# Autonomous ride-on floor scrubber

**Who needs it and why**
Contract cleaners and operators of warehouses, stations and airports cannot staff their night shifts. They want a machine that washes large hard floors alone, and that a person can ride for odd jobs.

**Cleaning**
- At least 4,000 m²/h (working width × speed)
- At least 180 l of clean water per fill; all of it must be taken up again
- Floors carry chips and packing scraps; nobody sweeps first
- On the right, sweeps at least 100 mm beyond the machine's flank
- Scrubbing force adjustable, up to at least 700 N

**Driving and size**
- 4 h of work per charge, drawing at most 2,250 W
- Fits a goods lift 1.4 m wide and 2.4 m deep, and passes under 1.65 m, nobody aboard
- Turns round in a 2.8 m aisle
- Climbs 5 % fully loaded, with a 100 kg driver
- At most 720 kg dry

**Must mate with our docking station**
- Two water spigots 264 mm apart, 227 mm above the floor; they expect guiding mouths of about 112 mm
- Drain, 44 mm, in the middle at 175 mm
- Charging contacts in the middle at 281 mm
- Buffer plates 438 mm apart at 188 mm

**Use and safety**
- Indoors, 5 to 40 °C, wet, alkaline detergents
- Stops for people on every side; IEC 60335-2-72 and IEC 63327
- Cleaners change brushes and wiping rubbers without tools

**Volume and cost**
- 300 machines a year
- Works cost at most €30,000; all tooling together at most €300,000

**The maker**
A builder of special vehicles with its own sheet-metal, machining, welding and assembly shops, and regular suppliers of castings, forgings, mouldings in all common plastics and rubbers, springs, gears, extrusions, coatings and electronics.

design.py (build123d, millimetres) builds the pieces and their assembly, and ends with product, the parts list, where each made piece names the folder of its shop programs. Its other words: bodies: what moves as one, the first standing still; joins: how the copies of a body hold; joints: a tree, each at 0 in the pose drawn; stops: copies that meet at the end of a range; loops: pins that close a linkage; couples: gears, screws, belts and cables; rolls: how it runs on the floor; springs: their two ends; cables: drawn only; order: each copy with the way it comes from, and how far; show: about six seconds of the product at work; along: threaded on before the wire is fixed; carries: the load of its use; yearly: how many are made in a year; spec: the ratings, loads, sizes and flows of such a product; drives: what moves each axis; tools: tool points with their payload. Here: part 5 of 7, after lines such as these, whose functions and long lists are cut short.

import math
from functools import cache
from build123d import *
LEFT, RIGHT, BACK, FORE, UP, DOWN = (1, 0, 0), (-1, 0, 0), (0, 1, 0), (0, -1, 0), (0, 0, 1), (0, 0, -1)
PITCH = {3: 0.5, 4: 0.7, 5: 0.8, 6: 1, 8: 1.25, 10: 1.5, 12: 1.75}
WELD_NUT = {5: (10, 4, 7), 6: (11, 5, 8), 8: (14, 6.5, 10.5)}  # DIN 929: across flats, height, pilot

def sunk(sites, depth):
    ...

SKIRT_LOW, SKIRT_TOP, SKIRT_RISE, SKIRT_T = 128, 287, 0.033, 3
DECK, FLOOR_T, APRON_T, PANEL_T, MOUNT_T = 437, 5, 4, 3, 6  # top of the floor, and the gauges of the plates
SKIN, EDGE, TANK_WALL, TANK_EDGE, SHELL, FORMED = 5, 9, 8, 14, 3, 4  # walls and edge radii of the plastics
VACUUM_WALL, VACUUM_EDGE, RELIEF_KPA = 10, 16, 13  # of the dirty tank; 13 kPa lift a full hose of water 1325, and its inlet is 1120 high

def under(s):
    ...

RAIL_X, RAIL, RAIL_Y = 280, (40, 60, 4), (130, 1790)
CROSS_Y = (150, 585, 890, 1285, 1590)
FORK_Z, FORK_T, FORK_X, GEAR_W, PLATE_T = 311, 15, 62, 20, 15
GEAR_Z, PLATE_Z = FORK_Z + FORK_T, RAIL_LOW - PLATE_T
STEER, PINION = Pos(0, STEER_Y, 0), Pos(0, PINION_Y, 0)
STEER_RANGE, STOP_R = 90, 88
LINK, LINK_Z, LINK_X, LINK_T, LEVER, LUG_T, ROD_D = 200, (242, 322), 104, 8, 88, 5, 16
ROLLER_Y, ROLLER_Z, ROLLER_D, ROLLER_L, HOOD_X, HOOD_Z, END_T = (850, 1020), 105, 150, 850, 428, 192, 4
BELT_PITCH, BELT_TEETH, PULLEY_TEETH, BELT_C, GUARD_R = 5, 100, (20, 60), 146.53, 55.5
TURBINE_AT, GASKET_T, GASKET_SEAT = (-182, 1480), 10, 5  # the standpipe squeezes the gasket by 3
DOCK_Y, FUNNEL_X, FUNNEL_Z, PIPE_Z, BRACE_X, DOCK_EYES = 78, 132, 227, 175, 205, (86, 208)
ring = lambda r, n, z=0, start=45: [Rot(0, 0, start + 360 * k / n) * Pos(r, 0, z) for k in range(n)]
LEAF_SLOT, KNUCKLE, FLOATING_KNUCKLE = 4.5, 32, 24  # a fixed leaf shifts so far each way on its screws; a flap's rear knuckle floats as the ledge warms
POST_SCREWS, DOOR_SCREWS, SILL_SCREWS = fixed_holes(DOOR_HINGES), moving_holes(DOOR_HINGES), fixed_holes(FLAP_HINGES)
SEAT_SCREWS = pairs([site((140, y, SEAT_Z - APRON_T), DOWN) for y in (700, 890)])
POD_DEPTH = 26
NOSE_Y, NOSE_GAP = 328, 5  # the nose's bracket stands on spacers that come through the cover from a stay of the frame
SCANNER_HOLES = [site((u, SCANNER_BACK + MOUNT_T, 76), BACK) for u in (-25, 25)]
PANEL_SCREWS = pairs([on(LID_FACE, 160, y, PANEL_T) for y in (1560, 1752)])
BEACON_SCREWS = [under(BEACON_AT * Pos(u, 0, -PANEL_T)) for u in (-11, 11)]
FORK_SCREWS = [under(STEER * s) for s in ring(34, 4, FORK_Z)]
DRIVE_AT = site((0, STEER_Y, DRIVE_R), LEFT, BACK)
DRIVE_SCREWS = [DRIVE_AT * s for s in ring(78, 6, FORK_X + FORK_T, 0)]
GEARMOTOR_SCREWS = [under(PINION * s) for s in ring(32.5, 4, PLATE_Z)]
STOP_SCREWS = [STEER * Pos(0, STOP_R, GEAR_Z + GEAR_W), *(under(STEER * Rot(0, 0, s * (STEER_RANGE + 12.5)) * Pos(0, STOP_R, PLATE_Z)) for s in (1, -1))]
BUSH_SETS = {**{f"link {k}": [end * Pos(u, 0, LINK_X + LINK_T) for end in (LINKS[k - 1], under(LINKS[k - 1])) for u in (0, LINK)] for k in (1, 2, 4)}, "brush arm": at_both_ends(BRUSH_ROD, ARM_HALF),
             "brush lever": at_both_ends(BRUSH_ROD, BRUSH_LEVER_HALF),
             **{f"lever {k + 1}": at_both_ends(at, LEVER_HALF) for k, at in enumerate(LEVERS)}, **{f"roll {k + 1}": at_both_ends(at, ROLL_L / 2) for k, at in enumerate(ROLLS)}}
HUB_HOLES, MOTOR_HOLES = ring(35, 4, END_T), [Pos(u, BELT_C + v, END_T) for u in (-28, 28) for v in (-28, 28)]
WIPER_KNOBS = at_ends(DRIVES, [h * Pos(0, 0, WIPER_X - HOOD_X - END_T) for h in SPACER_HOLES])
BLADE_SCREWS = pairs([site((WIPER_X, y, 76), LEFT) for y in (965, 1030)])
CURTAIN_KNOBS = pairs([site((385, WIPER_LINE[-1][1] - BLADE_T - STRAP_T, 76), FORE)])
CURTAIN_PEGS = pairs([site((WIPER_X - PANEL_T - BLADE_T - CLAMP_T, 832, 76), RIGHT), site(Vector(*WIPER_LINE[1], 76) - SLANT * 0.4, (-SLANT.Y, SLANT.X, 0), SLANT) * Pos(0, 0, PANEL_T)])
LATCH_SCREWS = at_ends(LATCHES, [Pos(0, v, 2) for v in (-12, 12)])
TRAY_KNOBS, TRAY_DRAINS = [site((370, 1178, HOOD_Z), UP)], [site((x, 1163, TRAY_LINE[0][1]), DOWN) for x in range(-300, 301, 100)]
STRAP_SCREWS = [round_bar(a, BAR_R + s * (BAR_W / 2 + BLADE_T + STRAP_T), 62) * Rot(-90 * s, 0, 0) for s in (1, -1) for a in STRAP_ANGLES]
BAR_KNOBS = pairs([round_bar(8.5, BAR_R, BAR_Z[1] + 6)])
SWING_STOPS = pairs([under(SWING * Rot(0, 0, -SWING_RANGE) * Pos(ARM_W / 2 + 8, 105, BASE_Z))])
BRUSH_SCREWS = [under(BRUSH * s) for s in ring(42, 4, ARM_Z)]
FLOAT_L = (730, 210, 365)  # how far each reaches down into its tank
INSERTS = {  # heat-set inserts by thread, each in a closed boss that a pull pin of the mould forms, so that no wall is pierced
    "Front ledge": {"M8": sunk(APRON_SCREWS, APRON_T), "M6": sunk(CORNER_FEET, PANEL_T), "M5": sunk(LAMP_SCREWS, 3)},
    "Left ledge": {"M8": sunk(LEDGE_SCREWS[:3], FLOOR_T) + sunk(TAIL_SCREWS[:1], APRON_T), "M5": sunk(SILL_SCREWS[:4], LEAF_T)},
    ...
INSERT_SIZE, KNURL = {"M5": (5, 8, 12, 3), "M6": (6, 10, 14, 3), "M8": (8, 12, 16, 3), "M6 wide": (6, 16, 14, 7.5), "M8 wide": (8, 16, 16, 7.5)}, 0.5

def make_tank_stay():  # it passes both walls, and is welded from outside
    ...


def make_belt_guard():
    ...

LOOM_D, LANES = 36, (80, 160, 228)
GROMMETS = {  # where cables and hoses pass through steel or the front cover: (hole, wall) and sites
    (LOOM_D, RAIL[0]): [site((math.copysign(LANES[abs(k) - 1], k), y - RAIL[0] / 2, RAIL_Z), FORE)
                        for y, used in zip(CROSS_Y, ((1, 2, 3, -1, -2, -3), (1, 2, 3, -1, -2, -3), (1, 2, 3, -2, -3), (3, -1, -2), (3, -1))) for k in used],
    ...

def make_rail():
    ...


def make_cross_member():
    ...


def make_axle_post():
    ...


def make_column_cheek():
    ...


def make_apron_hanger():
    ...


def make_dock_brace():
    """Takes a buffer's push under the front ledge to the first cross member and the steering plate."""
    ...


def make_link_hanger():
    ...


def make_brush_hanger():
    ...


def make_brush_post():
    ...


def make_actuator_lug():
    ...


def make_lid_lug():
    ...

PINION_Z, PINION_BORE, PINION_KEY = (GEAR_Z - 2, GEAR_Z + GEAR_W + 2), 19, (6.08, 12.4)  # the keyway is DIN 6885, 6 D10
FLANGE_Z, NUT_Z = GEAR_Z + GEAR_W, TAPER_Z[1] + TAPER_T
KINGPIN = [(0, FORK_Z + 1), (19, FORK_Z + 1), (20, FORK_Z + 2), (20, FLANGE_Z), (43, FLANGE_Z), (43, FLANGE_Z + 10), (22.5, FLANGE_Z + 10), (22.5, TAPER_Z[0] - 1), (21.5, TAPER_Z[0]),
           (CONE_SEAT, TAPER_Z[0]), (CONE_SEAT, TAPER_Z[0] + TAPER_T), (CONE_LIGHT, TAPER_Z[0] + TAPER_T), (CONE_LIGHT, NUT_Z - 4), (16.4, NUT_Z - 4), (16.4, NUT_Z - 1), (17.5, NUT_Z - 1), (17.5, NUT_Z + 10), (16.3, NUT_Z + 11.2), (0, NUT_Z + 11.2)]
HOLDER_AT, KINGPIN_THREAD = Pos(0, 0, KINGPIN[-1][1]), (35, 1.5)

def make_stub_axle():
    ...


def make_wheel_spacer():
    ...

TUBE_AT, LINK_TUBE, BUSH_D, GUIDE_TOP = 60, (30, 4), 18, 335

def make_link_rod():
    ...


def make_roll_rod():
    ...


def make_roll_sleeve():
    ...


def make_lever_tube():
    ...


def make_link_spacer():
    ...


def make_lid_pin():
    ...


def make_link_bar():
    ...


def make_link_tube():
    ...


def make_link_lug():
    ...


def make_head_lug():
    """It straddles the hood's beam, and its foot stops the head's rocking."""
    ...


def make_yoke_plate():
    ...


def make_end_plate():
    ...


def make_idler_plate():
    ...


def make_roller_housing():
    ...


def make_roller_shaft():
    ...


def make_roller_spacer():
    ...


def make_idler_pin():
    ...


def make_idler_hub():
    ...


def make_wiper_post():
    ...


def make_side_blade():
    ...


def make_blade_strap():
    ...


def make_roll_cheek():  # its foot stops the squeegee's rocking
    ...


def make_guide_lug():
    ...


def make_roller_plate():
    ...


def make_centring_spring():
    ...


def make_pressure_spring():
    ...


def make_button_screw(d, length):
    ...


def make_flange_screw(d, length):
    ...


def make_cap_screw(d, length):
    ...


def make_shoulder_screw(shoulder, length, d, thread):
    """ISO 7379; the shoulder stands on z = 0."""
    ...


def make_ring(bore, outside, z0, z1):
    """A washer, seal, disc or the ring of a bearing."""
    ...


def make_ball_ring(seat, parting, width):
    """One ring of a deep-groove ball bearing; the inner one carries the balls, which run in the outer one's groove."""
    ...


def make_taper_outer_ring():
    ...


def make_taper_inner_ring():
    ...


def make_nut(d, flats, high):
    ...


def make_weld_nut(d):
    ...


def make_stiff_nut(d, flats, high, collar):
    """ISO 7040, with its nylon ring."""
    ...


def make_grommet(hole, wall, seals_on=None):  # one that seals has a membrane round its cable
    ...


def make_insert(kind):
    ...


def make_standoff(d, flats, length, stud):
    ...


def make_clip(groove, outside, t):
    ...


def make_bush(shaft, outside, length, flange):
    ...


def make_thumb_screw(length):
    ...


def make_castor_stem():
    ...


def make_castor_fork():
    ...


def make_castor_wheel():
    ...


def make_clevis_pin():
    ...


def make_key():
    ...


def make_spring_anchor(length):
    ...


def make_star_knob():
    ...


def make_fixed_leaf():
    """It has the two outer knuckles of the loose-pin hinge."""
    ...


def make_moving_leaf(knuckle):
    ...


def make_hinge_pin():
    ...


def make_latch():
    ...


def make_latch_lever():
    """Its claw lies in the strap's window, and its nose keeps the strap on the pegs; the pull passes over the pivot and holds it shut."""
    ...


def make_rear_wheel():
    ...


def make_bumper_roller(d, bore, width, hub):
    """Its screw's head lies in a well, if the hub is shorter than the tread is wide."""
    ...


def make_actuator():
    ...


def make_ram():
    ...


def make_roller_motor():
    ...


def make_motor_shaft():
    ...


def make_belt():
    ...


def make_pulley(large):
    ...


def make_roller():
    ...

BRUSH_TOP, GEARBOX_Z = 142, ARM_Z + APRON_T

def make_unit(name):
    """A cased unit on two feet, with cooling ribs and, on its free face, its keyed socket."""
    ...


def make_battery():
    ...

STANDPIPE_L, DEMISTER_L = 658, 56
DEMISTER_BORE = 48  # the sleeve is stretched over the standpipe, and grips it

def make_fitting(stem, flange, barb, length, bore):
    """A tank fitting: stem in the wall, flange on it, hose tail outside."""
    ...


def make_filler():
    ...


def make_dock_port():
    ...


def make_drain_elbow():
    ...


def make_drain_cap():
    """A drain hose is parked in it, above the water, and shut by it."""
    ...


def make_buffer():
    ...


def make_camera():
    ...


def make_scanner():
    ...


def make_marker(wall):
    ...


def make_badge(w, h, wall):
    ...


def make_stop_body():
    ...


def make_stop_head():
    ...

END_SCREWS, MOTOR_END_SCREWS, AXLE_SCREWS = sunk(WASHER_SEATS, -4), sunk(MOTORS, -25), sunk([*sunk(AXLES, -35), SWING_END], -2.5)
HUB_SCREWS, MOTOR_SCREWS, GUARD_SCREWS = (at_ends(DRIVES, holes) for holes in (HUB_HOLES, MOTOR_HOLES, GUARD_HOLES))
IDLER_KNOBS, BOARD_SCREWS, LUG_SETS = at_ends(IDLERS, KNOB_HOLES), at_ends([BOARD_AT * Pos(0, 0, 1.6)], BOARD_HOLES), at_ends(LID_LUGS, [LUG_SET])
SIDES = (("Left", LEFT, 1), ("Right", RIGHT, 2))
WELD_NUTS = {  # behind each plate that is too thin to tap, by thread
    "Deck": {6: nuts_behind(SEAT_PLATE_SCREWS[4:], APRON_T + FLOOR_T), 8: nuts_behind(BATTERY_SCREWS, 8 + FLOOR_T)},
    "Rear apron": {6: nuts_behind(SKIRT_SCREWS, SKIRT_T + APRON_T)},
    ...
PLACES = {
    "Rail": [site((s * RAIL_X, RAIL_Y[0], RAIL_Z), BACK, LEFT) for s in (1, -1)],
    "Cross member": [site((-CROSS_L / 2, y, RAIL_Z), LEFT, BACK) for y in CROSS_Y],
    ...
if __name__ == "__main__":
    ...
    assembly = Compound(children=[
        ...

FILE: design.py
        *[place * make_rail() for place in PLACES["Rail"]],  # Rail
        *[place * make_cross_member() for place in PLACES["Cross member"]],  # Cross member
        *[place * make_axle_post() for place in PLACES["Axle post"]],  # Axle post
        *[place * make_apron_hanger() for place in PLACES["Apron hanger"]],  # Apron hanger
        *[place * make_dock_brace() for place in PLACES["Dock brace"]],  # Dock brace
        *[place * make_link_hanger() for place in PLACES["Link hanger"]],  # Link hanger
        *[place * make_brush_hanger() for place in PLACES["Brush hanger"]],  # Brush hanger
        *[place * make_brush_post() for place in PLACES["Brush post"]],  # Brush post
        *[place * make_actuator_lug() for place in PLACES["Actuator lug"]],  # Actuator lug
        *[place * make_stub_axle() for place in PLACES["Stub axle"]],  # Stub axle
        *[place * make_rear_wheel() for place in PLACES["Rear wheel"]],  # Rear wheel
        *[place * make_wheel_spacer() for place in PLACES["Wheel spacer"]],  # Wheel spacer
        *[place * make_ring(10.5, 30, 0, 2.5) for place in PLACES["Axle washer"]],  # Axle washer
        *[place * make_ring(25, 33.6, 0, 15) for place in PLACES["Wheel bearing inner"]],  # Wheel bearing inner
        *[place * make_ring(34.2, 52, 0, 15) for place in PLACES["Wheel bearing outer"]],  # Wheel bearing outer
        *[place * make_taper_inner_ring() for place in PLACES["Taper bearing cone"]],  # Taper bearing cone
        *[place * make_taper_outer_ring() for place in PLACES["Taper bearing cup"]],  # Taper bearing cup
        *[place * make_link_bar() for place in PLACES["Link bar"]],  # Link bar
        *[place * make_link_tube() for place in PLACES["Link tube"]],  # Link tube
        *[place * make_link_rod() for place in PLACES["Link rod"]],  # Link rod
        *[place * make_link_lug() for place in PLACES["Link lug"]],  # Link lug
        *[place * make_bush(ROD_D, BUSH_D, 8, 24) for place in PLACES["Bush"]],  # Bush
        *[place * make_bush(25, 28, 12, 35) for place in PLACES["Swing bush"]],  # Swing bush
        *[place * make_lever_tube() for place in PLACES["Lever tube"]],  # Lever tube
        *[place * make_link_spacer() for place in PLACES["Link spacer"]],  # Link spacer
        *[place * make_head_lug() for place in PLACES["Head lug"]],  # Head lug
        *[place * make_yoke_plate() for place in PLACES["Yoke plate"]],  # Yoke plate
        *[place * make_pressure_spring() for place in PLACES["Pressure spring"]],  # Pressure spring
        *[place * make_roll_rod() for place in PLACES["Roll rod"]],  # Roll rod
        *[place * make_roll_sleeve() for place in PLACES["Roll sleeve"]],  # Roll sleeve
        *[place * make_roll_cheek() for place in PLACES["Roll cheek"]],  # Roll cheek
        *[place * make_guide_lug() for place in PLACES["Guide lug"]],  # Guide lug
        *[place * make_castor_stem() for place in PLACES["Castor stem"]],  # Castor stem
        *[place * make_castor_fork() for place in PLACES["Castor fork"]],  # Castor fork
        *[place * make_castor_wheel() for place in PLACES["Castor wheel"]],  # Castor wheel
        *[place * make_nut(10, 16, 8.4) for place in PLACES["Castor nut"]],  # Castor nut
        *[place * make_column_cheek() for place in PLACES["Column cheek"]],  # Column cheek
        *[place * make_clip(12, 23, 1.3) for place in PLACES["Rod clip"]],  # Rod clip
        *[place * make_actuator() for place in PLACES["Actuator"]],  # Actuator
        *[place * make_ram() for place in PLACES["Ram"]],  # Ram
        *[place * make_clevis_pin() for place in PLACES["Clevis pin"]],  # Clevis pin
        *[place * make_clip(8, 16, 1) for place in PLACES["Pin clip"]],  # Pin clip
        *[place * make_end_plate() for place in PLACES["End plate"]],  # End plate
        *[place * make_roller_housing() for place in PLACES["Roller housing"]],  # Roller housing
        *[place * make_roller_shaft() for place in PLACES["Roller shaft"]],  # Roller shaft
        *[place * make_roller_spacer() for place in PLACES["Roller spacer"]],  # Roller spacer
        *[place * make_ring(26, 47, -44, -37.5) for place in PLACES["Roller seal"]],  # Roller seal
        *[place * make_roller() for place in PLACES["Roller"]],  # Roller
        *[place * make_pulley(True) for place in PLACES["Large pulley"]],  # Large pulley
        *[place * make_pulley(False) for place in PLACES["Small pulley"]],  # Small pulley
        *[place * make_belt() for place in PLACES["Belt"]],  # Belt
        *[place * make_belt_guard() for place in PLACES["Belt guard"]],  # Belt guard
        *[place * make_roller_motor() for place in PLACES["Roller motor"]],  # Roller motor
        *[place * make_motor_shaft() for place in PLACES["Motor shaft"]],  # Motor shaft
        *[place * make_idler_plate() for place in PLACES["Idler plate"]],  # Idler plate
        *[place * make_idler_pin() for place in PLACES["Idler pin"]],  # Idler pin
        *[place * make_idler_hub() for place in PLACES["Idler hub"]],  # Idler hub
        *[place * make_ring(5, 8.05, -38, 12) for place in PLACES["Cross pin"]],  # Cross pin
        *[place * make_ball_ring(10, 14.45, 14) for place in PLACES["Roller bearing inner"]],  # Roller bearing inner
        *[place * make_ball_ring(23.5, 14.5, 14) for place in PLACES["Roller bearing outer"]],  # Roller bearing outer
        *[place * make_key() for place in PLACES["Key"]],  # Key
        *[place * make_ring(8.4, 23, 0, 4) for place in PLACES["End washer"]],  # End washer
        *[place * make_ring(5.3, 15, 0, 1) for place in PLACES["Pulley washer"]],  # Pulley washer
        *[place * make_ring(5.3, 10, 0, NOSE_GAP) for place in PLACES["Nose spacer"]],  # Nose spacer
        *[place * make_wiper_post() for place in PLACES["Wiper post"]],  # Wiper post
        *[place * make_latch() for place in PLACES["Latch"]],  # Latch

        *[place * make_latch_lever() for place in PLACES["Latch lever"]],  # Latch lever
        *[place * make_side_blade() for place in PLACES["Side blade"]],  # Side blade
        *[place * make_blade_strap() for place in PLACES["Blade strap"]],  # Blade strap
        *[place * make_star_knob() for place in PLACES["Star knob"]],  # Star knob
        *[place * make_thumb_screw(16) for place in PLACES["Thumb screw M6x16"]],  # Thumb screw M6x16
        *[place * make_roller_plate() for place in PLACES["Roller plate"]],  # Roller plate
        *[place * make_bumper_roller(40, 8.1, 16, 10) for place in PLACES["End roller"]],  # End roller
        *[place * make_shoulder_screw(8, 10, 6, 11) for place in PLACES["Roller screw"]],  # Roller screw
        *[place * make_spring_anchor(26) for place in PLACES["Long anchor"]],  # Long anchor
        *[place * make_spring_anchor(14) for place in PLACES["Short anchor"]],  # Short anchor
        *[place * make_centring_spring() for place in PLACES["Centring spring"]],  # Centring spring
        *[place * make_fixed_leaf() for place in PLACES["Fixed leaf"]],  # Fixed leaf
        *[place * make_moving_leaf(KNUCKLE) for place in PLACES["Moving leaf"]],  # Moving leaf
        *[place * make_moving_leaf(FLOATING_KNUCKLE) for place in PLACES["Floating leaf"]],  # Floating leaf
        *[place * make_hinge_pin() for place in PLACES["Hinge pin"]],  # Hinge pin
        *[place * make_tank_stay() for place in PLACES["Tank stay"]],  # Tank stay
        *[place * make_lid_lug() for place in PLACES["Lid lug"]],  # Lid lug
        *[place * make_lid_pin() for place in PLACES["Lid pin"]],  # Lid pin
        *[place * make_ring(0, 6, -16, 0) for place in PLACES["Set screw"]],  # Set screw
        *[place * make_badge(232, 100, SKIN) for place in PLACES["Side badge"]],  # Side badge
        *[place * make_marker(FORMED) for place in PLACES["Cover marker"]],  # Cover marker
        *[place * make_marker(SKIRT_T) for place in PLACES["Bumper marker"]],  # Bumper marker
        *[place * make_marker(SKIN) for place in PLACES["Side marker"]],  # Side marker
        *[place * make_camera() for place in PLACES["Camera"]],  # Camera
        *[place * make_scanner() for place in PLACES["Scanner"]],  # Scanner
        *[place * make_battery() for place in PLACES["Battery"]],  # Battery
        *[place * make_stop_body() for place in PLACES["Stop button"]],  # Stop button
        *[place * make_stop_head() for place in PLACES["Stop head"]],  # Stop head
        *[place * make_nut(22, 27, 6) for place in PLACES["Stop nut"]],  # Stop nut
        *[place * make_standoff(5, 10, POD_DEPTH - SHELL, 8) for place in PLACES["Pod standoff"]],  # Pod standoff
        *[place * make_standoff(3, 5.5, 10, 5) for place in PLACES["Board standoff"]],  # Board standoff
        *[place * make_standoff(6, 10, DOCK_Y - SHELL, 8) for place in PLACES["Dock standoff"]],  # Dock standoff
        *[place * make_dock_port() for place in PLACES["Dock port"]],  # Dock port
        *[place * make_buffer() for place in PLACES["Buffer"]],  # Buffer
        *[place * make_nut(16, 20, 5) for place in PLACES["Plug nut"]],  # Plug nut
        *[place * make_nut(4, 7, 3.2) for place in PLACES["Pad nut"]],  # Pad nut
        *[place * make_fitting(22, 32, 13, 30, 9) for place in PLACES["Tank fitting"]],  # Tank fitting
        *[place * make_filler() for place in PLACES["Filler cap"]],  # Filler cap
        *[place * make_drain_elbow() for place in PLACES["Drain elbow"]],  # Drain elbow
        *[place * make_drain_cap() for place in PLACES["Drain cap"]],  # Drain cap
        *[place * make_unit("Contactor") for place in PLACES["Contactor"]],  # Contactor
        *[place * make_grommet(36, 40) for place in PLACES["Grommet 36x40"]],  # Grommet 36x40
        *[place * make_grommet(36, 5) for place in PLACES["Grommet 36x5"]],  # Grommet 36x5
        *[place * make_grommet(16, 5) for place in PLACES["Grommet 16x5"]],  # Grommet 16x5
        *[place * make_grommet(40, 15) for place in PLACES["Grommet 40x15"]],  # Grommet 40x15
        *[place * make_grommet(30, 3) for place in PLACES["Grommet 30x3"]],  # Grommet 30x3
        *[place * make_grommet(24, 4) for place in PLACES["Grommet 24x4"]],  # Grommet 24x4
        *[place * make_grommet(22, 6) for place in PLACES["Grommet 22x6"]],  # Grommet 22x6
        *[place * make_grommet(60, 4) for place in PLACES["Grommet 60x4"]],  # Grommet 60x4
        *[place * make_grommet(54, 5) for place in PLACES["Grommet 54x5"]],  # Grommet 54x5
        *[place * make_grommet(16, 4, seals_on=4) for place in PLACES["Grommet 16x4"]],  # Grommet 16x4
        *[place * make_weld_nut(5) for place in PLACES["Weld nut M5"]],  # Weld nut M5
        *[place * make_weld_nut(6) for place in PLACES["Weld nut M6"]],  # Weld nut M6
        *[place * make_weld_nut(8) for place in PLACES["Weld nut M8"]],  # Weld nut M8
        *[place * make_weld_nut(8) for place in PLACES["Knob nut"]],  # Knob nut
        *[place * make_stiff_nut(6, 10, 5.2, 7) for place in PLACES["Stiff nut M6"]],  # Stiff nut M6
        *[place * make_stiff_nut(10, 16, 8.4, 11.4) for place in PLACES["Stiff nut M10"]],  # Stiff nut M10
        *[place * make_insert("M5") for place in PLACES["Insert M5"]],  # Insert M5
        *[place * make_insert("M6") for place in PLACES["Insert M6"]],  # Insert M6
        *[place * make_insert("M6 wide") for place in PLACES["Insert M6 wide"]],  # Insert M6 wide
        *[place * make_insert("M8 wide") for place in PLACES["Insert M8 wide"]],  # Insert M8 wide
        *[place * make_insert("M8") for place in PLACES["Insert M8"]],  # Insert M8
        *[place * make_button_screw(3, 5) for place in PLACES["Button screw M3x5"]],  # Button screw M3x5
        *[place * make_button_screw(3, 6) for place in PLACES["Button screw M3x6"]],  # Button screw M3x6
        *[place * make_button_screw(4, 8) for place in PLACES["Button screw M4x8"]],  # Button screw M4x8
        *[place * make_button_screw(4, 10) for place in PLACES["Button screw M4x10"]],  # Button screw M4x10
        *[place * make_button_screw(4, 12) for place in PLACES["Button screw M4x12"]],  # Button screw M4x12
        *[place * make_button_screw(5, 6) for place in PLACES["Button screw M5x6"]],  # Button screw M5x6
        *[place * make_button_screw(5, 8) for place in PLACES["Button screw M5x8"]],  # Button screw M5x8
        *[place * make_button_screw(5, 10) for place in PLACES["Button screw M5x10"]],  # Button screw M5x10
        *[place * make_button_screw(5, 12) for place in PLACES["Button screw M5x12"]],  # Button screw M5x12
        *[place * make_button_screw(6, 10) for place in PLACES["Button screw M6x10"]],  # Button screw M6x10
        *[place * make_button_screw(6, 12) for place in PLACES["Button screw M6x12"]],  # Button screw M6x12
        *[place * make_button_screw(6, 16) for place in PLACES["Button screw M6x16"]],  # Button screw M6x16
        *[place * make_thumb_screw(20) for place in PLACES["Thumb screw M6x20"]],  # Thumb screw M6x20
        *[place * make_button_screw(8, 20) for place in PLACES["Button screw M8x20"]],  # Button screw M8x20
        *[place * make_button_screw(8, 16) for place in PLACES["Button screw M8x16"]],  # Button screw M8x16
        *[place * make_flange_screw(4, 8) for place in PLACES["Flange screw M4x8"]],  # Flange screw M4x8
        *[place * make_flange_screw(6, 12) for place in PLACES["Flange screw M6x12"]],  # Flange screw M6x12
        *[place * make_cap_screw(4, 20) for place in PLACES["Cap screw M4x20"]],  # Cap screw M4x20
        *[place * make_cap_screw(5, 16) for place in PLACES["Cap screw M5x16"]],  # Cap screw M5x16
        *[place * make_button_screw(5, 16) for place in PLACES["Button screw M5x16"]],  # Button screw M5x16
        *[place * make_cap_screw(6, 12) for place in PLACES["Cap screw M6x12"]],  # Cap screw M6x12
        *[place * make_cap_screw(6, 25) for place in PLACES["Cap screw M6x25"]],  # Cap screw M6x25
        *[place * make_cap_screw(6, 60) for place in PLACES["Cap screw M6x60"]],  # Cap screw M6x60
        *[place * make_cap_screw(8, 25) for place in PLACES["Cap screw M8x25"]],  # Cap screw M8x25
        *[place * make_cap_screw(8, 45) for place in PLACES["Cap screw M8x45"]],  # Cap screw M8x45
        *[place * make_cap_screw(10, 16) for place in PLACES["Cap screw M10x16"]],  # Cap screw M10x16
        *[place * make_cap_screw(10, 20) for place in PLACES["Cap screw M10x20"]],  # Cap screw M10x20
    ])


# ---------------------------------------------------------------- the product
def every(*names):
    return [f"{name}-{k + 1}" for name in names for k in range(len(PLACES.get(name, [0])))]


def some(name, *numbers):
    return [f"{name}-{k}" for k in numbers]


def left_right(*names):
    return [f"{side} {name}" for name in names for side in ("Left", "Right")]


FASTENERS = [(f"{name}-{k + 1}", s) for name, sites in PLACES.items() if " screw M" in name or name == "Star knob" for k, s in enumerate(sites)]


def screws(sites):
    return [next(name for name, place in FASTENERS if place is s) for s in sites]


def standing(name, sites):
    """The copies of a piece that stand at these sites."""
    return [f"{name}-{k + 1}" for k, place in enumerate(PLACES[name]) if any(place is s for s in sites)]


def inserts(host):
    return [copy for kind, sites in INSERTS[host].items() for copy in standing(f"Insert {kind}", sites)]


def bushes(name):
    return standing("Bush", BUSH_SETS[name])


def nuts(host):
    return [copy for d, sites in WELD_NUTS[host].items() for copy in standing(f"Weld nut M{d}", sites)]


def xyz(v):
    return [round(c, 4) for c in (v.position if isinstance(v, Location) else v)]


def out_of(s, sign=1):
    return xyz(Plane(s).z_dir * sign)


def place_of(copy):
    name, number = copy.rsplit("-", 1)
    return PLACES[name][int(number) - 1]


def put(copies, way=None, travel=0):
    copies = [c if c[0] == "@" or c[-1].isdigit() and "-" in c else c + "-1" for c in ([copies] if isinstance(copies, str) else copies)]
    return [{"put": copies, **({"from": list(way), "travel": travel} if way else {})}]


def led(copies, *moves):
    """A step whose way out is several straight moves."""
    return [{**put(copies)[0], "path": [list(move) for move in moves]}]


def fit(copies, travel=30, then=None):
    """Each copy goes in along its own axis; those that go the same way share a step."""
    ways = {}
    for copy in copies:
        ways.setdefault(tuple(out_of(place_of(copy))), []).append(copy)
    return [step for way, names in ways.items() for step in (led(names, [c * travel for c in way], then) if then else put(names, way, travel))]


def tighten(sites, travel=30, then=None):
    return fit(screws(sites), travel, then)


def aside(name, steps, way, travel):
    """A group that is built apart and then put in; travel is a distance, or a second move."""
    return [{"group": name, "steps": steps}, *(led("@" + name, way, travel) if isinstance(travel, tuple) else put("@" + name, way, travel))]


def moulding(name):
    return put(name) + fit(inserts(name), 20)


def made(material, finish, *names):
    return {name: {"folder": name.lower().replace(" ", "_"), "material": material, "finish": finish} for name in names}


def bought(name, finish, material, grams, *threads, **more):
    """Threads are (male, diameter, pitch, site of the mouth, depth)."""
    listed = [{"male": male, "d": d, "pitch": pitch, "from": xyz(at), "to": xyz(at * Pos(0, 0, -depth))} for male, d, pitch, at, depth in threads]
    return {"bought": name, "finish": finish, "material": material, "grams": grams, **({"threads": listed} if listed else {}), **more}


def holes(sites, d, depth):
    return [(False, d, PITCH[d], s, depth) for s in sites]


def stud(d, length):
    return True, d, PITCH[d], Pos(), length


def standoff(d, length, thread):
    return bought(f"hexagon standoff M{d} x {length}, male and female", "zinc steel", "steel", round(0.016 * d * d * length), stud(d, thread), *holes([Pos(0, 0, length)], d, min(2.2 * d, length - 3)))


GREY, BLACK, PAINT, RED, ZINC, BRIGHT = "#8b8d8e plastic", "#26272a plastic", "#2a2a2c paint", "#b3203a rubber", "zinc steel", "stainless steel"
FRAME = ["Rail", "Cross member", "Step beam", "Axle post", "Steering plate", "Deck", "Console", "Column cheek", "Column bracket", "Nose stay", "Apron hanger", "Rear apron", "Dock plate", "Dock brace",
         "Scanner bracket", "Rear scanner bracket", "Scanner hanger", "Tip lug", "Tip post", "Link hanger", "Brush hanger", "Brush post", "Actuator lug", *left_right("cover rail", "side plate", "apron")]
HEAD_WELDMENT = ["Hood", "Hood beam", "Tray shelf", "End plate", "Spray bar", "Spray nipple", "Wiper post"]
UNIT_NAMES = {
    "Traction controller": ("traction controller 24 V 150 A, CAN, brake output, safe torque off", 1700), "Brush controller": ("three-channel motor controller 24 V 2 x 60 A + 30 A, CAN, enable input", 1500),
    "Steering drive": ("servo drive 24 V 30 A, CAN, safe torque off", 550), "Converter": ("DC/DC converter 24 V to 12 V 150 W, enable input", 450), "Computer": ("fanless navigation computer 12 V 60 W with inertial sensor, IP65", 2100),
    "Safety controller": ("safety controller 24 V, two channels, inputs for two encoders", 400), "Modem": ("LTE modem and Ethernet switch 12 V 6 W", 300),
    "Contactor": ("contactor 24 V 300 A with mirror contact and precharge relay", 700), "Dock relay": ("two-pole contactor 24 V 100 A", 400),
    "Main fuse": ("panel fuse block 32 V, bolt-down fuses 200, 100, 100 and 30 A, with a stud for the negative leads, IP65", 300),
    "Fuse box": ("panel fuse box 24 V with two feeds, blade fuses 5, 10, 10, 20 and 30 A and a negative bus, IP65", 180),
    "Side brush drive": ("DC motor driver 24 V 10 A, CAN, current limit and overload trip, IP65", 200), "Horn": ("electric horn 24 V 1.5 A, 100 dB, IP67", 250),
    "Detergent pump": ("peristaltic dosing pump 24 V 6 W, IP65", 250), "Charger": ("battery charger 100-240 V, 15 A at most, to 29 V 70 A, with interlock contact, IP66", 6500),
    "Pedal": ("drive pedal with two Hall sensors 5 V", 600), "Water pump": ("diaphragm pump 24 V 40 W 7 l/min", 1100), "Water valve": ("solenoid valve 24 V 8 W with strainer", 350)}
WHEEL_DRIVE, GEARMOTOR, COLUMN_UNIT = "wheel hub motor 24 V 1300 W, planetary 30:1, brake, two-channel safety encoder, polyurethane tyre 300 x 100", "planetary gear motor 24 V 300 W 32:1 with encoder", "steer-by-wire column 24 V, two angle sensors, friction 3 Nm"
ACTUATOR_UNIT, ROLLER_MOTOR, BRUSH_MOTOR = "linear actuator 24 V 2500 N, stroke 60, end switches, potentiometer", "DC motor 24 V 750 W 2850 rpm, IP65", "worm gear motor 24 V 90 W 90 rpm, IP65"
STOP_UNIT, BEACON_UNIT, TAPER_UNIT = "emergency stop 22 mm, two break contacts", "amber LED beacon 24 V 5 W on a pole", "taper roller bearing 30207, 35 x 72 x 18.25"
CASTOR_UNIT, LATCH_UNIT = "swivel castor 50 x 19, threaded stem M10, stainless", "toggle latch 70 with claw, stainless"
PIECES = {
    **made("mild steel S235", PAINT, *FRAME, "Seat plate", "Rear skirt", "Nose bracket", "Service panel", "Fork", "Link bar", "Link tube", "Lever", "Squeegee lever", "Lever tube", "Hook pin", "Brush arm",
           "Squeegee arm", "Arm beam", "Swing sleeve", "Roll cheek", "Guide lug", "Centring guide", "Brush lever", "Brush lever tube", "Steering hood", "Fuse hatch", *left_right("bumper", "flap", "corner bracket", "pod bracket")),
    **made("stainless steel 304", BRIGHT, *HEAD_WELDMENT, "Link lug", "Idler plate", "Idler pin", "Roller shaft", "Roller spacer", "Link rod", "Brush rod", "Lid pin", "Squeegee base", "Blade strap", "Front strap",
           "Rear strap", "Roller plate", "Centring spring", "Pressure spring", "Wheel spacer", "Head lug", "Yoke plate", "Roll rod", "Roll sleeve", "Link spacer", "Swing pin", "Bar holder", *left_right("carrier", "curtain strap")),
    **made("alloy steel 42CrMo4", "blackened steel", "Steering gear", "Pinion", "Kingpin"), **made("steel C45", PAINT, "Stub axle"),
    **made("aluminium 6061-T6", "aluminium", "Steering housing", "Steering cap", "Roller housing", "Idler hub", "Magnet holder"), **made("aluminium 6061-T6", "#8b8d8e paint", "Lid lug"),
    **made("aluminium A356", "aluminium", "Squeegee bar"),
    **made("rubber NR", RED, "Side blade", "Front blade", "Rear blade", *left_right("curtain")),
    **made("HDPE", GREY, "Dirty tank", "Front ledge", "Left arch", "Left door", "Right pillar", *left_right("wall", "ledge")), **made("HDPE", BLACK, "Fresh tank", "Lid", "Dash", "Debris tray", "Hatch collar", "Tank stay"), **made("HDPE", "#e8e6dc plastic", "Detergent tank"),
    **made("ABS", BLACK, "Front cover", "Nose", "Lamp guard", "Dock face", "Belt guard"), **made("ABS", GREY, *left_right("corner", "camera cap", "pod")), **made("FR4", "#1f6b3a plastic", "Board"),
    **{name: {"bought": f"{'ISO7380' if 'Button' in name else 'ISO4762'} {name.split()[-1]}"} for name in PLACES if name.startswith(("Button", "Cap"))},
    **{f"Flange screw M{d}x{length}": bought(f"flanged button screw ISO 7380-2 M{d} x {length}, black", "blackened steel", "steel", d - 2, stud(d, length)) for d, length in ((4, 8), (6, 12))},
    **{name: bought(f"weld nut DIN 929 M{d}, {metal}", finish, metal, round(d ** 3 / 120), *holes([Pos(0, 0, WELD_NUT[d][1])], d, WELD_NUT[d][1]))
       for name, d, finish, metal in (*((f"Weld nut M{d}", d, PAINT, "steel") for d in WELD_NUT), ("Knob nut", 8, BRIGHT, "stainless steel"))},
    "Castor nut": bought("hexagon nut M10, stainless", BRIGHT, "stainless steel", 10, *holes([Pos(0, 0, 8.4)], 10, 8.4)),
    "Castor stem": bought(CASTOR_UNIT, BRIGHT, "stainless steel", 50, (True, 10, PITCH[10], Pos(0, 0, 18), 31)), "Castor fork": bought(CASTOR_UNIT, BRIGHT, "stainless steel", 55), "Castor wheel": bought(CASTOR_UNIT, "#77797b plastic", "PA6", 35),
    "Turnbuckle": bought("turnbuckle M16 with two PTFE-lined rod ends 16 and lock nuts, 200 between eyes, stainless", BRIGHT, "stainless steel", 620),
    **{f"Thumb screw M6x{length}": bought(f"thumb screw DIN 464 M6 x {length}, stainless", BRIGHT, "stainless steel", 22, stud(6, length)) for length in (16, 20)},
    **{f"Grommet {hole}x{wall}": bought(f"EPDM {'membrane ' * ((hole, wall) == (16, FORMED))}grommet for a hole of {hole} in a wall of {wall}", "black rubber", "rubber EPDM", round(hole * (wall + 8) / 140)) for hole, wall in GROMMETS},
    "Stiff nut M6": {"bought": "ISO7040 M6"}, "Stiff nut M10": {"bought": "ISO7040 M10"},
    **{f"Insert {kind}": bought(f"heat-set insert M{d} x {depth - 1}, barbed knurl {hole + KNURL} for a hole of {hole}", "brass", "brass", round((hole ** 2 - d ** 2) * depth / 160), *holes([Pos()], d, depth - 1))
       for kind, (d, hole, depth, _) in INSERT_SIZE.items()},
    **{name: bought(text, "#3a3c40 paint", "aluminium", grams) for name, (text, grams) in UNIT_NAMES.items()},
    "Wheel bearing inner": {"bought": "BEARING 6205"}, "Wheel bearing outer": {"bought": "BEARING 6205"}, "Roller bearing inner": {"bought": "BEARING 6204"}, "Roller bearing outer": {"bought": "BEARING 6204"},
    "Rod clip": {"bought": "DIN6799 12"}, "Pin clip": {"bought": "DIN6799 8"}, "Pad nut": {"bought": "ISO4032 M4"}, "Set screw": {"bought": "ISO4026 M6x16"},
    "Magnet": bought("NdFeB disc magnet 8 x 3, N35, magnetised across its diameter", "silver", "steel", 1),
    "Taper bearing cone": bought(TAPER_UNIT, "ground steel", "bearing steel 100Cr6", 214), "Taper bearing cup": bought(TAPER_UNIT, "ground steel", "bearing steel 100Cr6", 106),
    "Lock nut": bought("self-locking bearing nut KM7, M35 x 1.5", "steel", "steel", 55, (False, *KINGPIN_THREAD, Pos(0, 0, 8), 8)),
    "Kingpin seal": bought("rotary shaft seal 45 x 72 x 8, NBR", "black rubber", "rubber NBR", 30), "Roller seal": bought("rotary shaft seal 26 x 47 x 6.5, NBR", "black rubber", "rubber NBR", 14),
    "Axle washer": bought("large washer ISO7093 M10", ZINC, "steel", 12), "End washer": bought("thick washer DIN 6340, 8.4 x 23 x 4", ZINC, "steel", 11), "Pulley washer": bought("large washer ISO7093 M5", ZINC, "steel", 1),
    "Nose spacer": bought("spacer 5.3 x 10 x 5", ZINC, "steel", 2), "Key": bought("parallel key DIN6885 A 6 x 6 x 14", "steel", "steel", 4), "Cross pin": bought("slotted spring pin ISO 8752 8 x 50, stainless", BRIGHT, "stainless steel", 12),
    "Bush": bought("flanged composite bush 16 x 18 x 8", "bronze", "steel", 6), "Swing bush": bought("flanged composite bush 25 x 28 x 12", "bronze", "steel", 16), "Clevis pin": bought("grooved clevis pin 10 x 24, hardened", ZINC, "steel", 18),
    "Tip screw": bought("shoulder screw 10 x 25, M8, ISO 7379", "blackened steel", "steel", 30, stud(8, 13)),
    "Roller screw": bought("shoulder screw 8 x 10, M6, ISO 7379, stainless", BRIGHT, "stainless steel", 11, stud(6, 11)),
    "Long anchor": bought("spring anchor post M6 x 32", BRIGHT, "stainless steel", 20, stud(6, 6)), "Short anchor": bought("spring anchor post M6 x 20", BRIGHT, "stainless steel", 13, stud(6, 6)),
    "Star knob": bought("star knob 40, M8 x 16", BLACK, "PA6", 30, stud(8, 16)), "Buffer": bought("conical rubber buffer 42 x 30, 70 Shore A, M6", "black rubber", "rubber NR", 50, stud(6, 12)),
    "Pod standoff": standoff(5, POD_DEPTH - SHELL, 8), "Board standoff": standoff(3, 10, 5), "Dock standoff": standoff(6, DOCK_Y - SHELL, 8),
    "Fixed leaf": bought("slotted fixed leaf of a loose-pin hinge 64 x 64", BRIGHT, "stainless steel", 50), "Moving leaf": bought("moving leaf of a loose-pin hinge 64 x 64", BRIGHT, "stainless steel", 32),
    "Floating leaf": bought(f"moving leaf of a loose-pin hinge 64 x 64, knuckle {FLOATING_KNUCKLE}", BRIGHT, "stainless steel", 24),
    "Hinge pin": bought("pin 5 x 64 of a loose-pin hinge", BRIGHT, "stainless steel", 11), "Catch": bought("magnetic catch 60 N", BLACK, "PA6", 70), "Strike": bought("strike disc 16, M5", ZINC, "steel", 4, stud(5, 8)),
    "Badge": bought("blank name plate 80 x 97 with two clips", "#d9dadc plastic", "ABS", 13), "Side badge": bought("blank name plate 232 x 100 with two clips", "#b4b6b8 plastic", "ABS", 37),
    "Grip": bought("grip pad 60 x 34 with two clips", "#141416 plastic", "PA6", 14), "Latch": bought(LATCH_UNIT, BRIGHT, "stainless steel", 18), "Latch lever": bought(LATCH_UNIT, BRIGHT, "stainless steel", 35),
    "Wheel drive": bought(WHEEL_DRIVE, "#303236 paint", "steel", 24000, *holes(ring(78, 6, FORK_X, 0), 8, 12)), "Drive wheel": bought(WHEEL_DRIVE, "#55575a plastic", "steel", 12000),
    "Rear wheel": bought("polyurethane wheel 360 x 80, seats for two 6205", "#77797b plastic", "aluminium", 9000),
    "End roller": bought("polyurethane roller 40 x 15", "#b9bbbd plastic", "PA6", 20), "Tip roller": bought("nylon roller 60 x 24", "#77797b plastic", "PA6", 70),
    "Steering motor": bought(GEARMOTOR, "#303236 paint", "steel", 5200, *holes([PINION.inverse() * s for s in sunk(GEARMOTOR_SCREWS, PLATE_T)], 6, 12)),
    "Steering shaft": bought(GEARMOTOR, "steel", "steel", 250, *holes([under(Pos(0, 0, PINION_Z[0] + 0.5))], 8, 16.5)), "Encoder": bought("absolute magnetic encoder 5 V, two channels", BLACK, "PA6", 40),
    "Column": bought(COLUMN_UNIT, PAINT, "aluminium", 1400), "Column shaft": bought(COLUMN_UNIT, "steel", "steel", 220, *holes([Pos(0, 0, -12)], 8, 16)), "Hand wheel": bought("hand wheel 320 with spinner knob", "#1c1c1e plastic", "PP", 1200),
    "Actuator": bought(ACTUATOR_UNIT, "#303236 paint", "aluminium", 1100), "Ram": bought(ACTUATOR_UNIT, BRIGHT, "stainless steel", 200),
    "Roller motor": bought(ROLLER_MOTOR, "#303236 paint", "steel", 7200, *holes([Pos(0, -BELT_C, -END_T) * h for h in MOTOR_HOLES], 6, 10)), "Motor shaft": bought(ROLLER_MOTOR, "steel", "steel", 80, *holes([Pos(0, 0, 23.5)], 5, 12.5)),
    "Large pulley": bought("timing pulley HTD 5M, 60 teeth, bore 20", "aluminium", "aluminium", 350), "Small pulley": bought("timing pulley HTD 5M, 20 teeth, bore 12", "steel", "steel", 80),
    "Belt": bought("timing belt HTD 500-5M-15", "black rubber", "rubber", 35, flexible=True), "Roller": bought("roller brush 150 x 850", "#b8323c plastic", "PP", 3200),
    "Brush motor": bought(BRUSH_MOTOR, "#303236 paint", "aluminium", 2600, *holes([under(s) for s in ring(42, 4, GEARBOX_Z)], 6, 10)),
    "Brush shaft": bought(BRUSH_MOTOR, "steel", "steel", 240, *holes([under(Pos(0, 0, BRUSH_TOP - 19.5))], 8, 16.5)), "Side brush": bought("side brush 540, polypropylene bristles", "#2b2b2d plastic", "PP", 1100),
    "Seat": bought("driver's seat with seat switch", "#232325 plastic", "PP", 9000, *holes(sunk(SEAT_SCREWS, APRON_T), 8, 15)),
    "Battery": bought("LiFePO4 battery 25.6 V 80 Ah with protection and thermistor, CAN", "#3a3c40 plastic", "ABS", 21000), "Turbine": bought("suction turbine 24 V 552 W", "#303236 paint", "aluminium", 2600),
    "Standpipe": bought("spin-weld standpipe 50 with float cage", GREY, "HDPE", 230), "Tank fitting": bought("spin-weld tank fitting 22, hose tail 13", BLACK, "HDPE", 12), "Drain fitting": bought("spin-weld tank fitting 40, hose tail 38", BLACK, "HDPE", 30),
    "Suction inlet": bought("spin-weld elbow 50 with deflector, hose tail 44", BLACK, "HDPE", 90), "Filler cap": bought("spin-weld filler neck 50 with vented cap", BLACK, "HDPE", 70),
    **{f"{name} float": bought(f"float switch 24 V, stem {reach}, in a spin-weld gland", BLACK, "HDPE", 15 + reach // 15) for name, reach in zip(("Long", "Detergent"), FLOAT_L[1:])},
    "Level sensor": bought(f"level sender 10 to 180 ohm, stem {FLOAT_L[0]}, in a spin-weld gland", BLACK, "HDPE", 90), "Relief valve": bought(f"vacuum relief valve 40, opens at {RELIEF_KPA} kPa, spin-weld body", BLACK, "HDPE", 45),
    "Drain elbow": bought("spin-weld elbow 44, hose tail 38", BLACK, "HDPE", 50), "Drain cap": bought("spin-weld holder with sealing cap for a drain hose 38 x 45", BLACK, "HDPE", 35),
    "Demister": bought(f"open-cell filter sleeve {DEMISTER_BORE} x 76 x {DEMISTER_L}, 20 ppi", "#3a3c40 plastic", "foam", 5),
    "Isolator": bought("battery isolator switch 48 V 300 A, neck M22", "#c0281e plastic", "PA6", 260, (True, 22, 1, Pos(), 18)), "Isolator nut": bought("panel nut M22 x 1", BLACK, "PA6", 3, (False, 22, 1, Pos(0, 0, 6), 6)),
    "Rinse lance": bought("spin-weld rinse lance 22 x 660, hose tail 13", BLACK, "HDPE", 95), "Dosing fitting": bought("spin-weld tank fitting 12, hose tail 6", BLACK, "HDPE", 3),
    "Turbine gasket": bought(f"EPDM foam ring 46 x 66 x {GASKET_T}, self-adhesive", "black rubber", "foam", 3), "Earth tag": bought("toothed ring terminal M5 for protective earth", "silver", "copper", 2),
    "Key switch": bought("key switch 22 mm, 24 V, off, manual and automatic", BLACK, "PA6", 60, (True, 22, 1, Pos(), 16)), "Key nut": bought("panel nut M22 x 1", BLACK, "PA6", 3, (False, 22, 1, Pos(0, 0, 6), 6)),
    "Horn button": bought("push button 22 mm, 24 V 5 A, IP65", BLACK, "PA6", 30, (True, 22, 1, Pos(), 16)), "Button nut": bought("panel nut M22 x 1", BLACK, "PA6", 3, (False, 22, 1, Pos(0, 0, 6), 6)),
    "Mains inlet": bought("mains inlet 250 V 16 A with fuse, earth pin and cap, IP67", BLACK, "PA6", 60, (True, 30, 1.5, Pos(), 16)), "Inlet nut": bought("panel nut M30 x 1.5", BLACK, "PA6", 5, (False, 30, 1.5, Pos(0, 0, 6), 6)),
    "Cover seal": bought("EPDM foam strip 13 x 8, self-adhesive", "black rubber", "foam", 10), "Hatch gasket": bought("EPDM foam tape 8 x 3, self-adhesive", "black rubber", "foam", 4),
    "Lid seal": bought("EPDM foam edge seal 16 x 16, joined to a ring", "black rubber", "foam", 100),
    "Dock port": bought("self-closing water coupling 30, hose tail 13", BLACK, "PP", 60), "Dock pipe": bought("self-closing elbow drain coupling 44, hose tail 38", "#1c1c1e plastic", "PP", 80), "Dock pad": bought("charging contact block 29 V 80 A", "silver", "brass", 90),
    "Camera": bought("depth camera 5 V 3 W, 90 x 25", "#101012 plastic", "aluminium", 75, *holes([under(Pos(u, 0, 0)) for u in (-33, 33)], 3, 6)),
    "Lidar": bought("multilayer lidar 12 V 6 W", "#101012 plastic", "aluminium", 150, *holes([under(Pos(u, 0, 0)) for u in (-15, 15)], 3, 6)),
    "Scanner": bought("safety laser scanner 24 V 4 W, 275 degrees", "#18181a plastic", "aluminium", 670, *holes(sunk(SCANNER_HOLES, MOUNT_T), 5, 10)),
    **{f"{where} marker": bought(f"blue LED marker lamp 24 V 1 W, clips for a wall of {wall}", "#3fa4ff plastic", "PC", 12) for where, wall in (("Cover", FORMED), ("Bumper", SKIRT_T), ("Side", SKIN))},
    "Lamp": bought("white LED lamp 24 V 10 W", "#f6f8ff plastic", "PC", 220),
    "Beacon": bought(BEACON_UNIT, "#1c1c1e plastic", "PC", 260, *holes(sunk(BEACON_SCREWS, PANEL_T), 4, 8)), "Beacon lens": bought(BEACON_UNIT, "#f08a14 plastic", "PC", 60),
    "Stop button": bought(STOP_UNIT, "#f2d214 plastic", "PA6", 45, (True, 22, 1, Pos(), 18)), "Stop head": bought(STOP_UNIT, "#d8283c plastic", "PA6", 10),
    "Stop nut": bought("panel nut M22 x 1", BLACK, "PA6", 3, (False, 22, 1, Pos(0, 0, 6), 6)), "Service plug": bought("service socket M16 with cap", BLACK, "PA6", 15, (True, 16, 1, Pos(), 20)),
    "Antenna": bought("LTE puck antenna 30, stud M16, IP67", BLACK, "PA6", 20, (True, 16, 1, Pos(), 16)),
    "Plug nut": bought("panel nut M16 x 1", BLACK, "PA6", 2, (False, 16, 1, Pos(0, 0, 5), 5)), "Display": bought("touch display 12 V 5 W", "#101012 plastic", "PC", 380)}
PIECES["Kingpin"]["threads"] = [{"male": True, "d": KINGPIN_THREAD[0], "pitch": KINGPIN_THREAD[1], "from": [0, 0, KINGPIN[-1][1]], "to": [0, 0, NUT_Z - 1]}]

LINK_NUMBER = {1: 1, 2: 2, 4: 3}  # the third link is the turnbuckle
link_bars = lambda k: some("Link bar", 2 * LINK_NUMBER[k] - 1, 2 * LINK_NUMBER[k])
link = lambda k: [f"Link tube-{LINK_NUMBER[k]}", *link_bars(k), *bushes(f"link {k}")]
lever = lambda k: [f"Lever tube-{k}", *(["Lever-1", "Hook pin-1"] if k == 1 else ["Squeegee lever-1", "Centring guide-1"]), *bushes(f"lever {k}")]
rod_set = lambda *ks: [c for k in ks for c in (f"Link rod-{k}", *some("Rod clip", 2 * k - 1, 2 * k))]
roll_set = lambda k: [f"Roll rod-{k}", *some("Rod clip", 17 + 2 * k, 18 + 2 * k)]
flap_leaves = lambda k: [f"Moving leaf-{k + 2}", f"Floating leaf-{k}"]
pin_set = lambda k: [f"Clevis pin-{k}", f"Pin clip-{k}"]
roller_end = lambda k: [f"Roller shaft-{k}", f"Roller spacer-{k}", f"Large pulley-{k}", f"Cross pin-{k}", f"Key-{k + 1}", f"End washer-{k + 3}", *screws(END_SCREWS[k + 2:k + 3]), *some("Roller bearing inner", 2 * k - 1, 2 * k)]
BODIES = {
    "frame": [],
    "fork": [*every("Fork", "Steering gear", "Kingpin", "Taper bearing cone", "Lock nut", "Magnet holder", "Magnet", "Wheel drive"), "Cross pin-3", *screws(FORK_SCREWS + DRIVE_SCREWS + STOP_SCREWS[:1])],
    "drive wheel": ["Drive wheel-1"], "pinion": ["Pinion-1", "Steering shaft-1", "Key-1", "End washer-1", *screws(END_SCREWS[:1])],
    "hand wheel": ["Hand wheel-1", "Column shaft-1", "End washer-2", *screws(END_SCREWS[1:2])],
    **{f"{side.lower()} wheel": [f"Rear wheel-{k}", *some("Wheel bearing outer", 2 * k - 1, 2 * k)] for side, _, k in SIDES},
    "head lower link": link(1), "head upper link": link(2), "head lever": lever(1) + pin_set(2) + every("Pressure spring"), "head yoke": [*every("Head lug", "Yoke plate"), *rod_set(3, 4), *roll_set(1)],
    "squeegee lower link": ["Turnbuckle-1"], "squeegee upper link": link(4), "squeegee lever": lever(2) + pin_set(4),
    **{f"{tool} {part}": [f"{piece}-{k + 1}"] for k, tool in enumerate(("head", "squeegee", "brush")) for part, piece in (("actuator", "Actuator"), ("ram", "Ram"))},
    "head": [*every(*HEAD_WELDMENT, "Roller housing", "Roller seal", "Roller motor", "Belt guard", "Idler plate", "Idler pin", "Knob nut", "Side blade", "Blade strap", "Latch", "Debris tray", "Belt",
                    *left_right("carrier", "curtain", "curtain strap")), *inserts("Debris tray"), "Roll sleeve-1", *bushes("roll 1"), *some("Roller bearing outer", 1, 2, 3, 4), *some("Roller bearing inner", 5, 6), *some("End washer", 6, 7),
             *screws(HUB_SCREWS + MOTOR_SCREWS + GUARD_SCREWS + IDLER_KNOBS + TRAY_KNOBS + WIPER_KNOBS + BLADE_SCREWS + CURTAIN_KNOBS + CURTAIN_PEGS + LATCH_SCREWS + END_SCREWS[5:])],
    **{f"{side.lower()} latch": [f"Latch lever-{k}"] for side, _, k in SIDES},
    **{f"{name} roller": [f"Roller-{k}", *roller_end(k)] for name, k in (("front", 1), ("rear", 2))},
    **{f"{name} idler": [f"Idler hub-{k}", f"Roller bearing outer-{k + 4}"] for name, k in (("front", 2), ("rear", 1))},
    **{f"{name} rotor": [f"Motor shaft-{k}", f"Small pulley-{k}", f"Pulley washer-{k}", *screws(MOTOR_END_SCREWS[k - 1:k])] for name, k in (("front", 1), ("rear", 2))},
    "squeegee base": [*every("Squeegee base", "Link lug", "Swing pin", "Stiff nut M10", "Long anchor", "Centring spring"), *rod_set(7, 8), "Link spacer-2", "Axle washer-3", *screws(SWING_STOPS + AXLE_SCREWS[2:])],
    "squeegee arm": [*every("Squeegee arm", "Arm beam", "Swing sleeve", "Swing bush", "Roll cheek", "Guide lug", "Short anchor"), *roll_set(2), *roll_set(3)], "guide roller": ["Roll sleeve-3", *bushes("roll 3")],
    "squeegee": [*every("Bar holder", "Castor stem", "Castor nut", "Squeegee bar", "Front blade", "Rear blade", "Front strap", "Rear strap", "Roller plate", "End roller", "Roller screw", "Stiff nut M6"),
                 "Roll sleeve-2", *bushes("roll 2"), *screws(STRAP_SCREWS + BAR_KNOBS)],
    **{f"{side.lower()} castor{part}": [f"Castor {piece}-{k}"] for side, _, k in SIDES for part, piece in (("", "fork"), (" wheel", "wheel"))},
    "brush arm": ["Brush arm-1", "Brush motor-1", *bushes("brush arm"), *screws(BRUSH_SCREWS)], "brush lever": [*every("Brush lever", "Brush lever tube"), *bushes("brush lever"), *pin_set(6)],
    "side brush": ["Side brush-1", "Brush shaft-1", "End washer-3", *screws(END_SCREWS[2:3])],
    "door": [*every("Left door", "Strike", "Grip"), *inserts("Left door"), *some("Moving leaf", 1, 2), *screws(DOOR_SCREWS)],
    **{f"{side.lower()} flap": [f"{side} flap-1", *flap_leaves(k)] for side, _, k in SIDES},
    "lid": [*every("Lid", "Service panel", "Beacon", "Beacon lens", "Service plug", "Antenna", "Plug nut"), *inserts("Lid"), "Stop button-2", "Stop head-2", "Stop nut-2", *screws(PANEL_SCREWS + BEACON_SCREWS)]}


def joined(kind, hosts, guests):
    """Each guest is joined to its host; hosts are taken in turn."""
    hosts, guests = ([c if c[-1].isdigit() and "-" in c else c + "-1" for c in names] for names in (hosts, guests))
    return [[guest, hosts[k * len(hosts) // len(guests)], kind] for k, guest in enumerate(guests)]


GROMMET_HOSTS = [[f"Cross member-{CROSS_Y.index(round(s.position.Y + RAIL[0] / 2)) + 1}" for s in GROMMETS[LOOM_D, RAIL[0]]], ["Deck", "Console"], ["Deck", "Deck", "Console"], ["Steering plate"],
                 left_right("cover rail"), ["Seat plate"], ["Dock plate"], ["Rear apron"], ["Deck"], ["Front cover"]]
GROMMET_SETS = [every(f"Grommet {hole}x{wall}") for hole, wall in GROMMETS]
# Welds are MIG fillets, TIG on stainless steel, projection welds under nuts, plug welds in the flaps' hinge leaves, spin welds on the tanks' fittings, and extrusion welds round collar and stays.
# Screws in metal go in with medium thread locker, but star knobs and thumb screws go in dry; those that bear on ABS or rubber are drawn to 1.5 Nm, the M3 to 0.4.
JOINS = [
    *(j for host in WELD_NUTS for j in joined("weld", [host], nuts(host))), *joined("weld", every("End plate"), every("Knob nut")[:4]), *joined("weld", left_right("carrier"), every("Knob nut")[4:]),
    *(j for hosts, grommets in zip(GROMMET_HOSTS, GROMMET_SETS) for j in joined("snap", hosts, grommets)),
    *joined("weld", ["Step beam"], ["Rail-2", "Deck", "Scanner hanger", "Tip post"]), *joined("weld", left_right("flap"), flap_leaves(1) + flap_leaves(2)), *joined("weld", every("End plate"), every("Wiper post")),
    *(j for rail in every("Rail") for j in joined("weld", [rail], every("Cross member", "Steering plate", "Deck"))),
    *joined("weld", every("Rail"), every("Axle post")), *joined("weld", every("Rail"), every("Apron hanger")), *joined("weld", every("Axle post"), every("Stub axle")), *joined("weld", every("Apron hanger"), left_right("apron")),

    *joined("weld", ["Deck"], ["Console", "Rear apron", *left_right("cover rail", "side plate")]), *joined("weld", ["Console"], [*every("Column cheek"), *left_right("cover rail")]), *joined("weld", ["Dock plate"], left_right("apron")),
    *(j for host in ("Dock plate", "Cross member-1", "Steering plate") for j in joined("weld", [host], every("Dock brace"))),
    *joined("weld", ["Left apron"], ["Scanner bracket", "Tip lug"]), *joined("weld", ["Right apron"], ["Brush hanger", "Actuator lug-3"]), *joined("weld", ["Steering plate"], ["Brush post"]), *joined("weld", ["Rear apron"], ["Rear scanner bracket"]),
    *joined("weld", some("Cross member", 2, 5), every("Link hanger")), *joined("weld", some("Cross member", 3, 4), some("Actuator lug", 1, 2)),
    *(j for stay in ("Column bracket", "Nose stay") for j in joined("weld", [stay], every("Column cheek"))),
    *joined("weld", every("Link tube"), every("Link bar")), *joined("weld", every("Lever tube"), ["Lever", "Squeegee lever"]), *joined("weld", ["Lever", "Squeegee lever", "Brush lever tube"], ["Hook pin", "Centring guide", "Brush lever"]),
    *(j for lug in every("Head lug") for j in joined("weld", [lug], every("Yoke plate"))), *joined("weld", ["Squeegee base"], every("Link lug", "Swing pin")),
    *(j for part in ("Hood", "Hood beam", "Spray bar") for j in joined("weld", [part], every("End plate"))), *joined("weld", ["Hood"], ["Hood beam", "Tray shelf"]), *joined("weld", ["Tray shelf"], every("End plate")),
    *joined("weld", ["Hood beam", "Bar holder"], some("Roll sleeve", 1, 2)), *joined("weld", ["Spray bar"], ["Spray nipple"]), *joined("weld", every("Idler plate"), every("Idler pin")),
    *joined("weld", ["Squeegee arm"], ["Swing sleeve", "Arm beam"]), *joined("weld", ["Arm beam"], every("Swing sleeve", "Roll cheek", "Guide lug")),
    *(j for host in INSERTS for j in joined("press", [host], inserts(host))),
    *(j for k in LINK_NUMBER for j in joined("press", link_bars(k), bushes(f"link {k}"))), *joined("press", ["Brush arm"], bushes("brush arm")), *joined("press", ["Swing sleeve"], every("Swing bush")),
    *(j for k in (1, 2) for tube, seat in (("Lever tube", "lever"), ("Roll sleeve", "roll")) for j in joined("press", [f"{tube}-{k}"], bushes(f"{seat} {k}"))),
    *joined("press", ["Roll sleeve-3"], bushes("roll 3")), *joined("press", ["Brush lever tube"], bushes("brush lever")),
    *joined("press", every("Rear wheel"), every("Wheel bearing outer")), *joined("press", ["Steering housing"], every("Taper bearing cup", "Kingpin seal")),
    *joined("press", ["Kingpin"], [*every("Taper bearing cone"), "Cross pin-3"]), *joined("glue", ["Kingpin", "Magnet holder"], ["Magnet holder", "Magnet"]),
    *joined("press", every("Roller housing"), some("Roller bearing outer", 1, 2, 3, 4)), *joined("press", every("Idler hub"), some("Roller bearing outer", 5, 6)),
    *joined("press", every("Roller housing"), every("Roller seal")), *joined("press", every("Roller shaft"), every("Cross pin")[:2]), *joined("press", every("Fixed leaf"), every("Hinge pin")),
    *joined("weld", ["Dirty tank"], ["Standpipe", "Drain fitting", "Drain elbow-1", "Suction inlet", "Rinse lance", "Long float", "Relief valve", *every("Drain cap", "Hatch collar", "Tank stay")]), *joined("press", ["Standpipe"], ["Demister"]),
    *joined("weld", ["Fresh tank"], [*every("Tank fitting"), "Drain elbow-2", "Filler cap-1", "Level sensor"]),
    *joined("weld", ["Detergent tank"], ["Filler cap-2", "Dosing fitting", "Detergent float"]), *joined("glue", ["Turbine"], ["Turbine gasket"]),
    *joined("press", ["Hatch collar"], ["Lid seal"]),  # its channel is pushed over the collar's edge
    *joined("snap", ["Front cover", "Front cover", *left_right("bumper", "ledge")], every("Cover marker", "Bumper marker", "Side marker")), *joined("snap", ["Front cover", *left_right("wall"), "Left door"], every("Badge", "Side badge", "Grip")),
    *joined("glue", ["Front cover", *left_right("corner")], ["Lamp guard", *left_right("camera cap")]), *joined("glue", ["Front cover", "Fuse hatch"], ["Cover seal", "Hatch gasket"])]


def hinge(name, on, moves, at, axis, travel=None, **more):
    return {"name": name, "type": "hinge", "on": on, "moves": moves, "at": xyz(at), "axis": xyz(axis), **({"range": list(travel)} if travel else {}), **more}


LIFT_RANGES = {"head": (-20, 13.5), "squeegee": (-11, 12.5), "brush": (0, 11)}  # raised, the rollers stand 77 and the lips 58 above the floor
TOUCH, WORK = {"head": -8.6, "squeegee": -4.3, "brush": 6.8}, {"head": -16, "squeegee": -11, "brush": 8.8}  # the links' angles where the tools meet the floor, and the levers' at work
# At work the side brush's leading bristles bend by 15, and those at the wall and in front by 5; the rest of its range takes up wear.
FLOATING = {tool: round(abs(TOUCH[tool] - WORK[tool]), 1) for tool in WORK}
LATCH_OPEN = 26
DOOR_OPEN, FLAP_OPEN, LID_OPEN = 165, 44, 97  # the open lid leans on its lugs, 15 degrees past centre
PARALLELS = (("head", "head yoke", LEFT), ("squeegee", "squeegee base", RIGHT))
JOINTS = [
    hinge("steering", "frame", "fork", STEER * Pos(0, 0, GEAR_Z), UP, (-STEER_RANGE, STEER_RANGE)), hinge("traction", "fork", "drive wheel", DRIVE_AT, LEFT), hinge("pinion", "frame", "pinion", PINION * Pos(0, 0, GEAR_Z), UP),
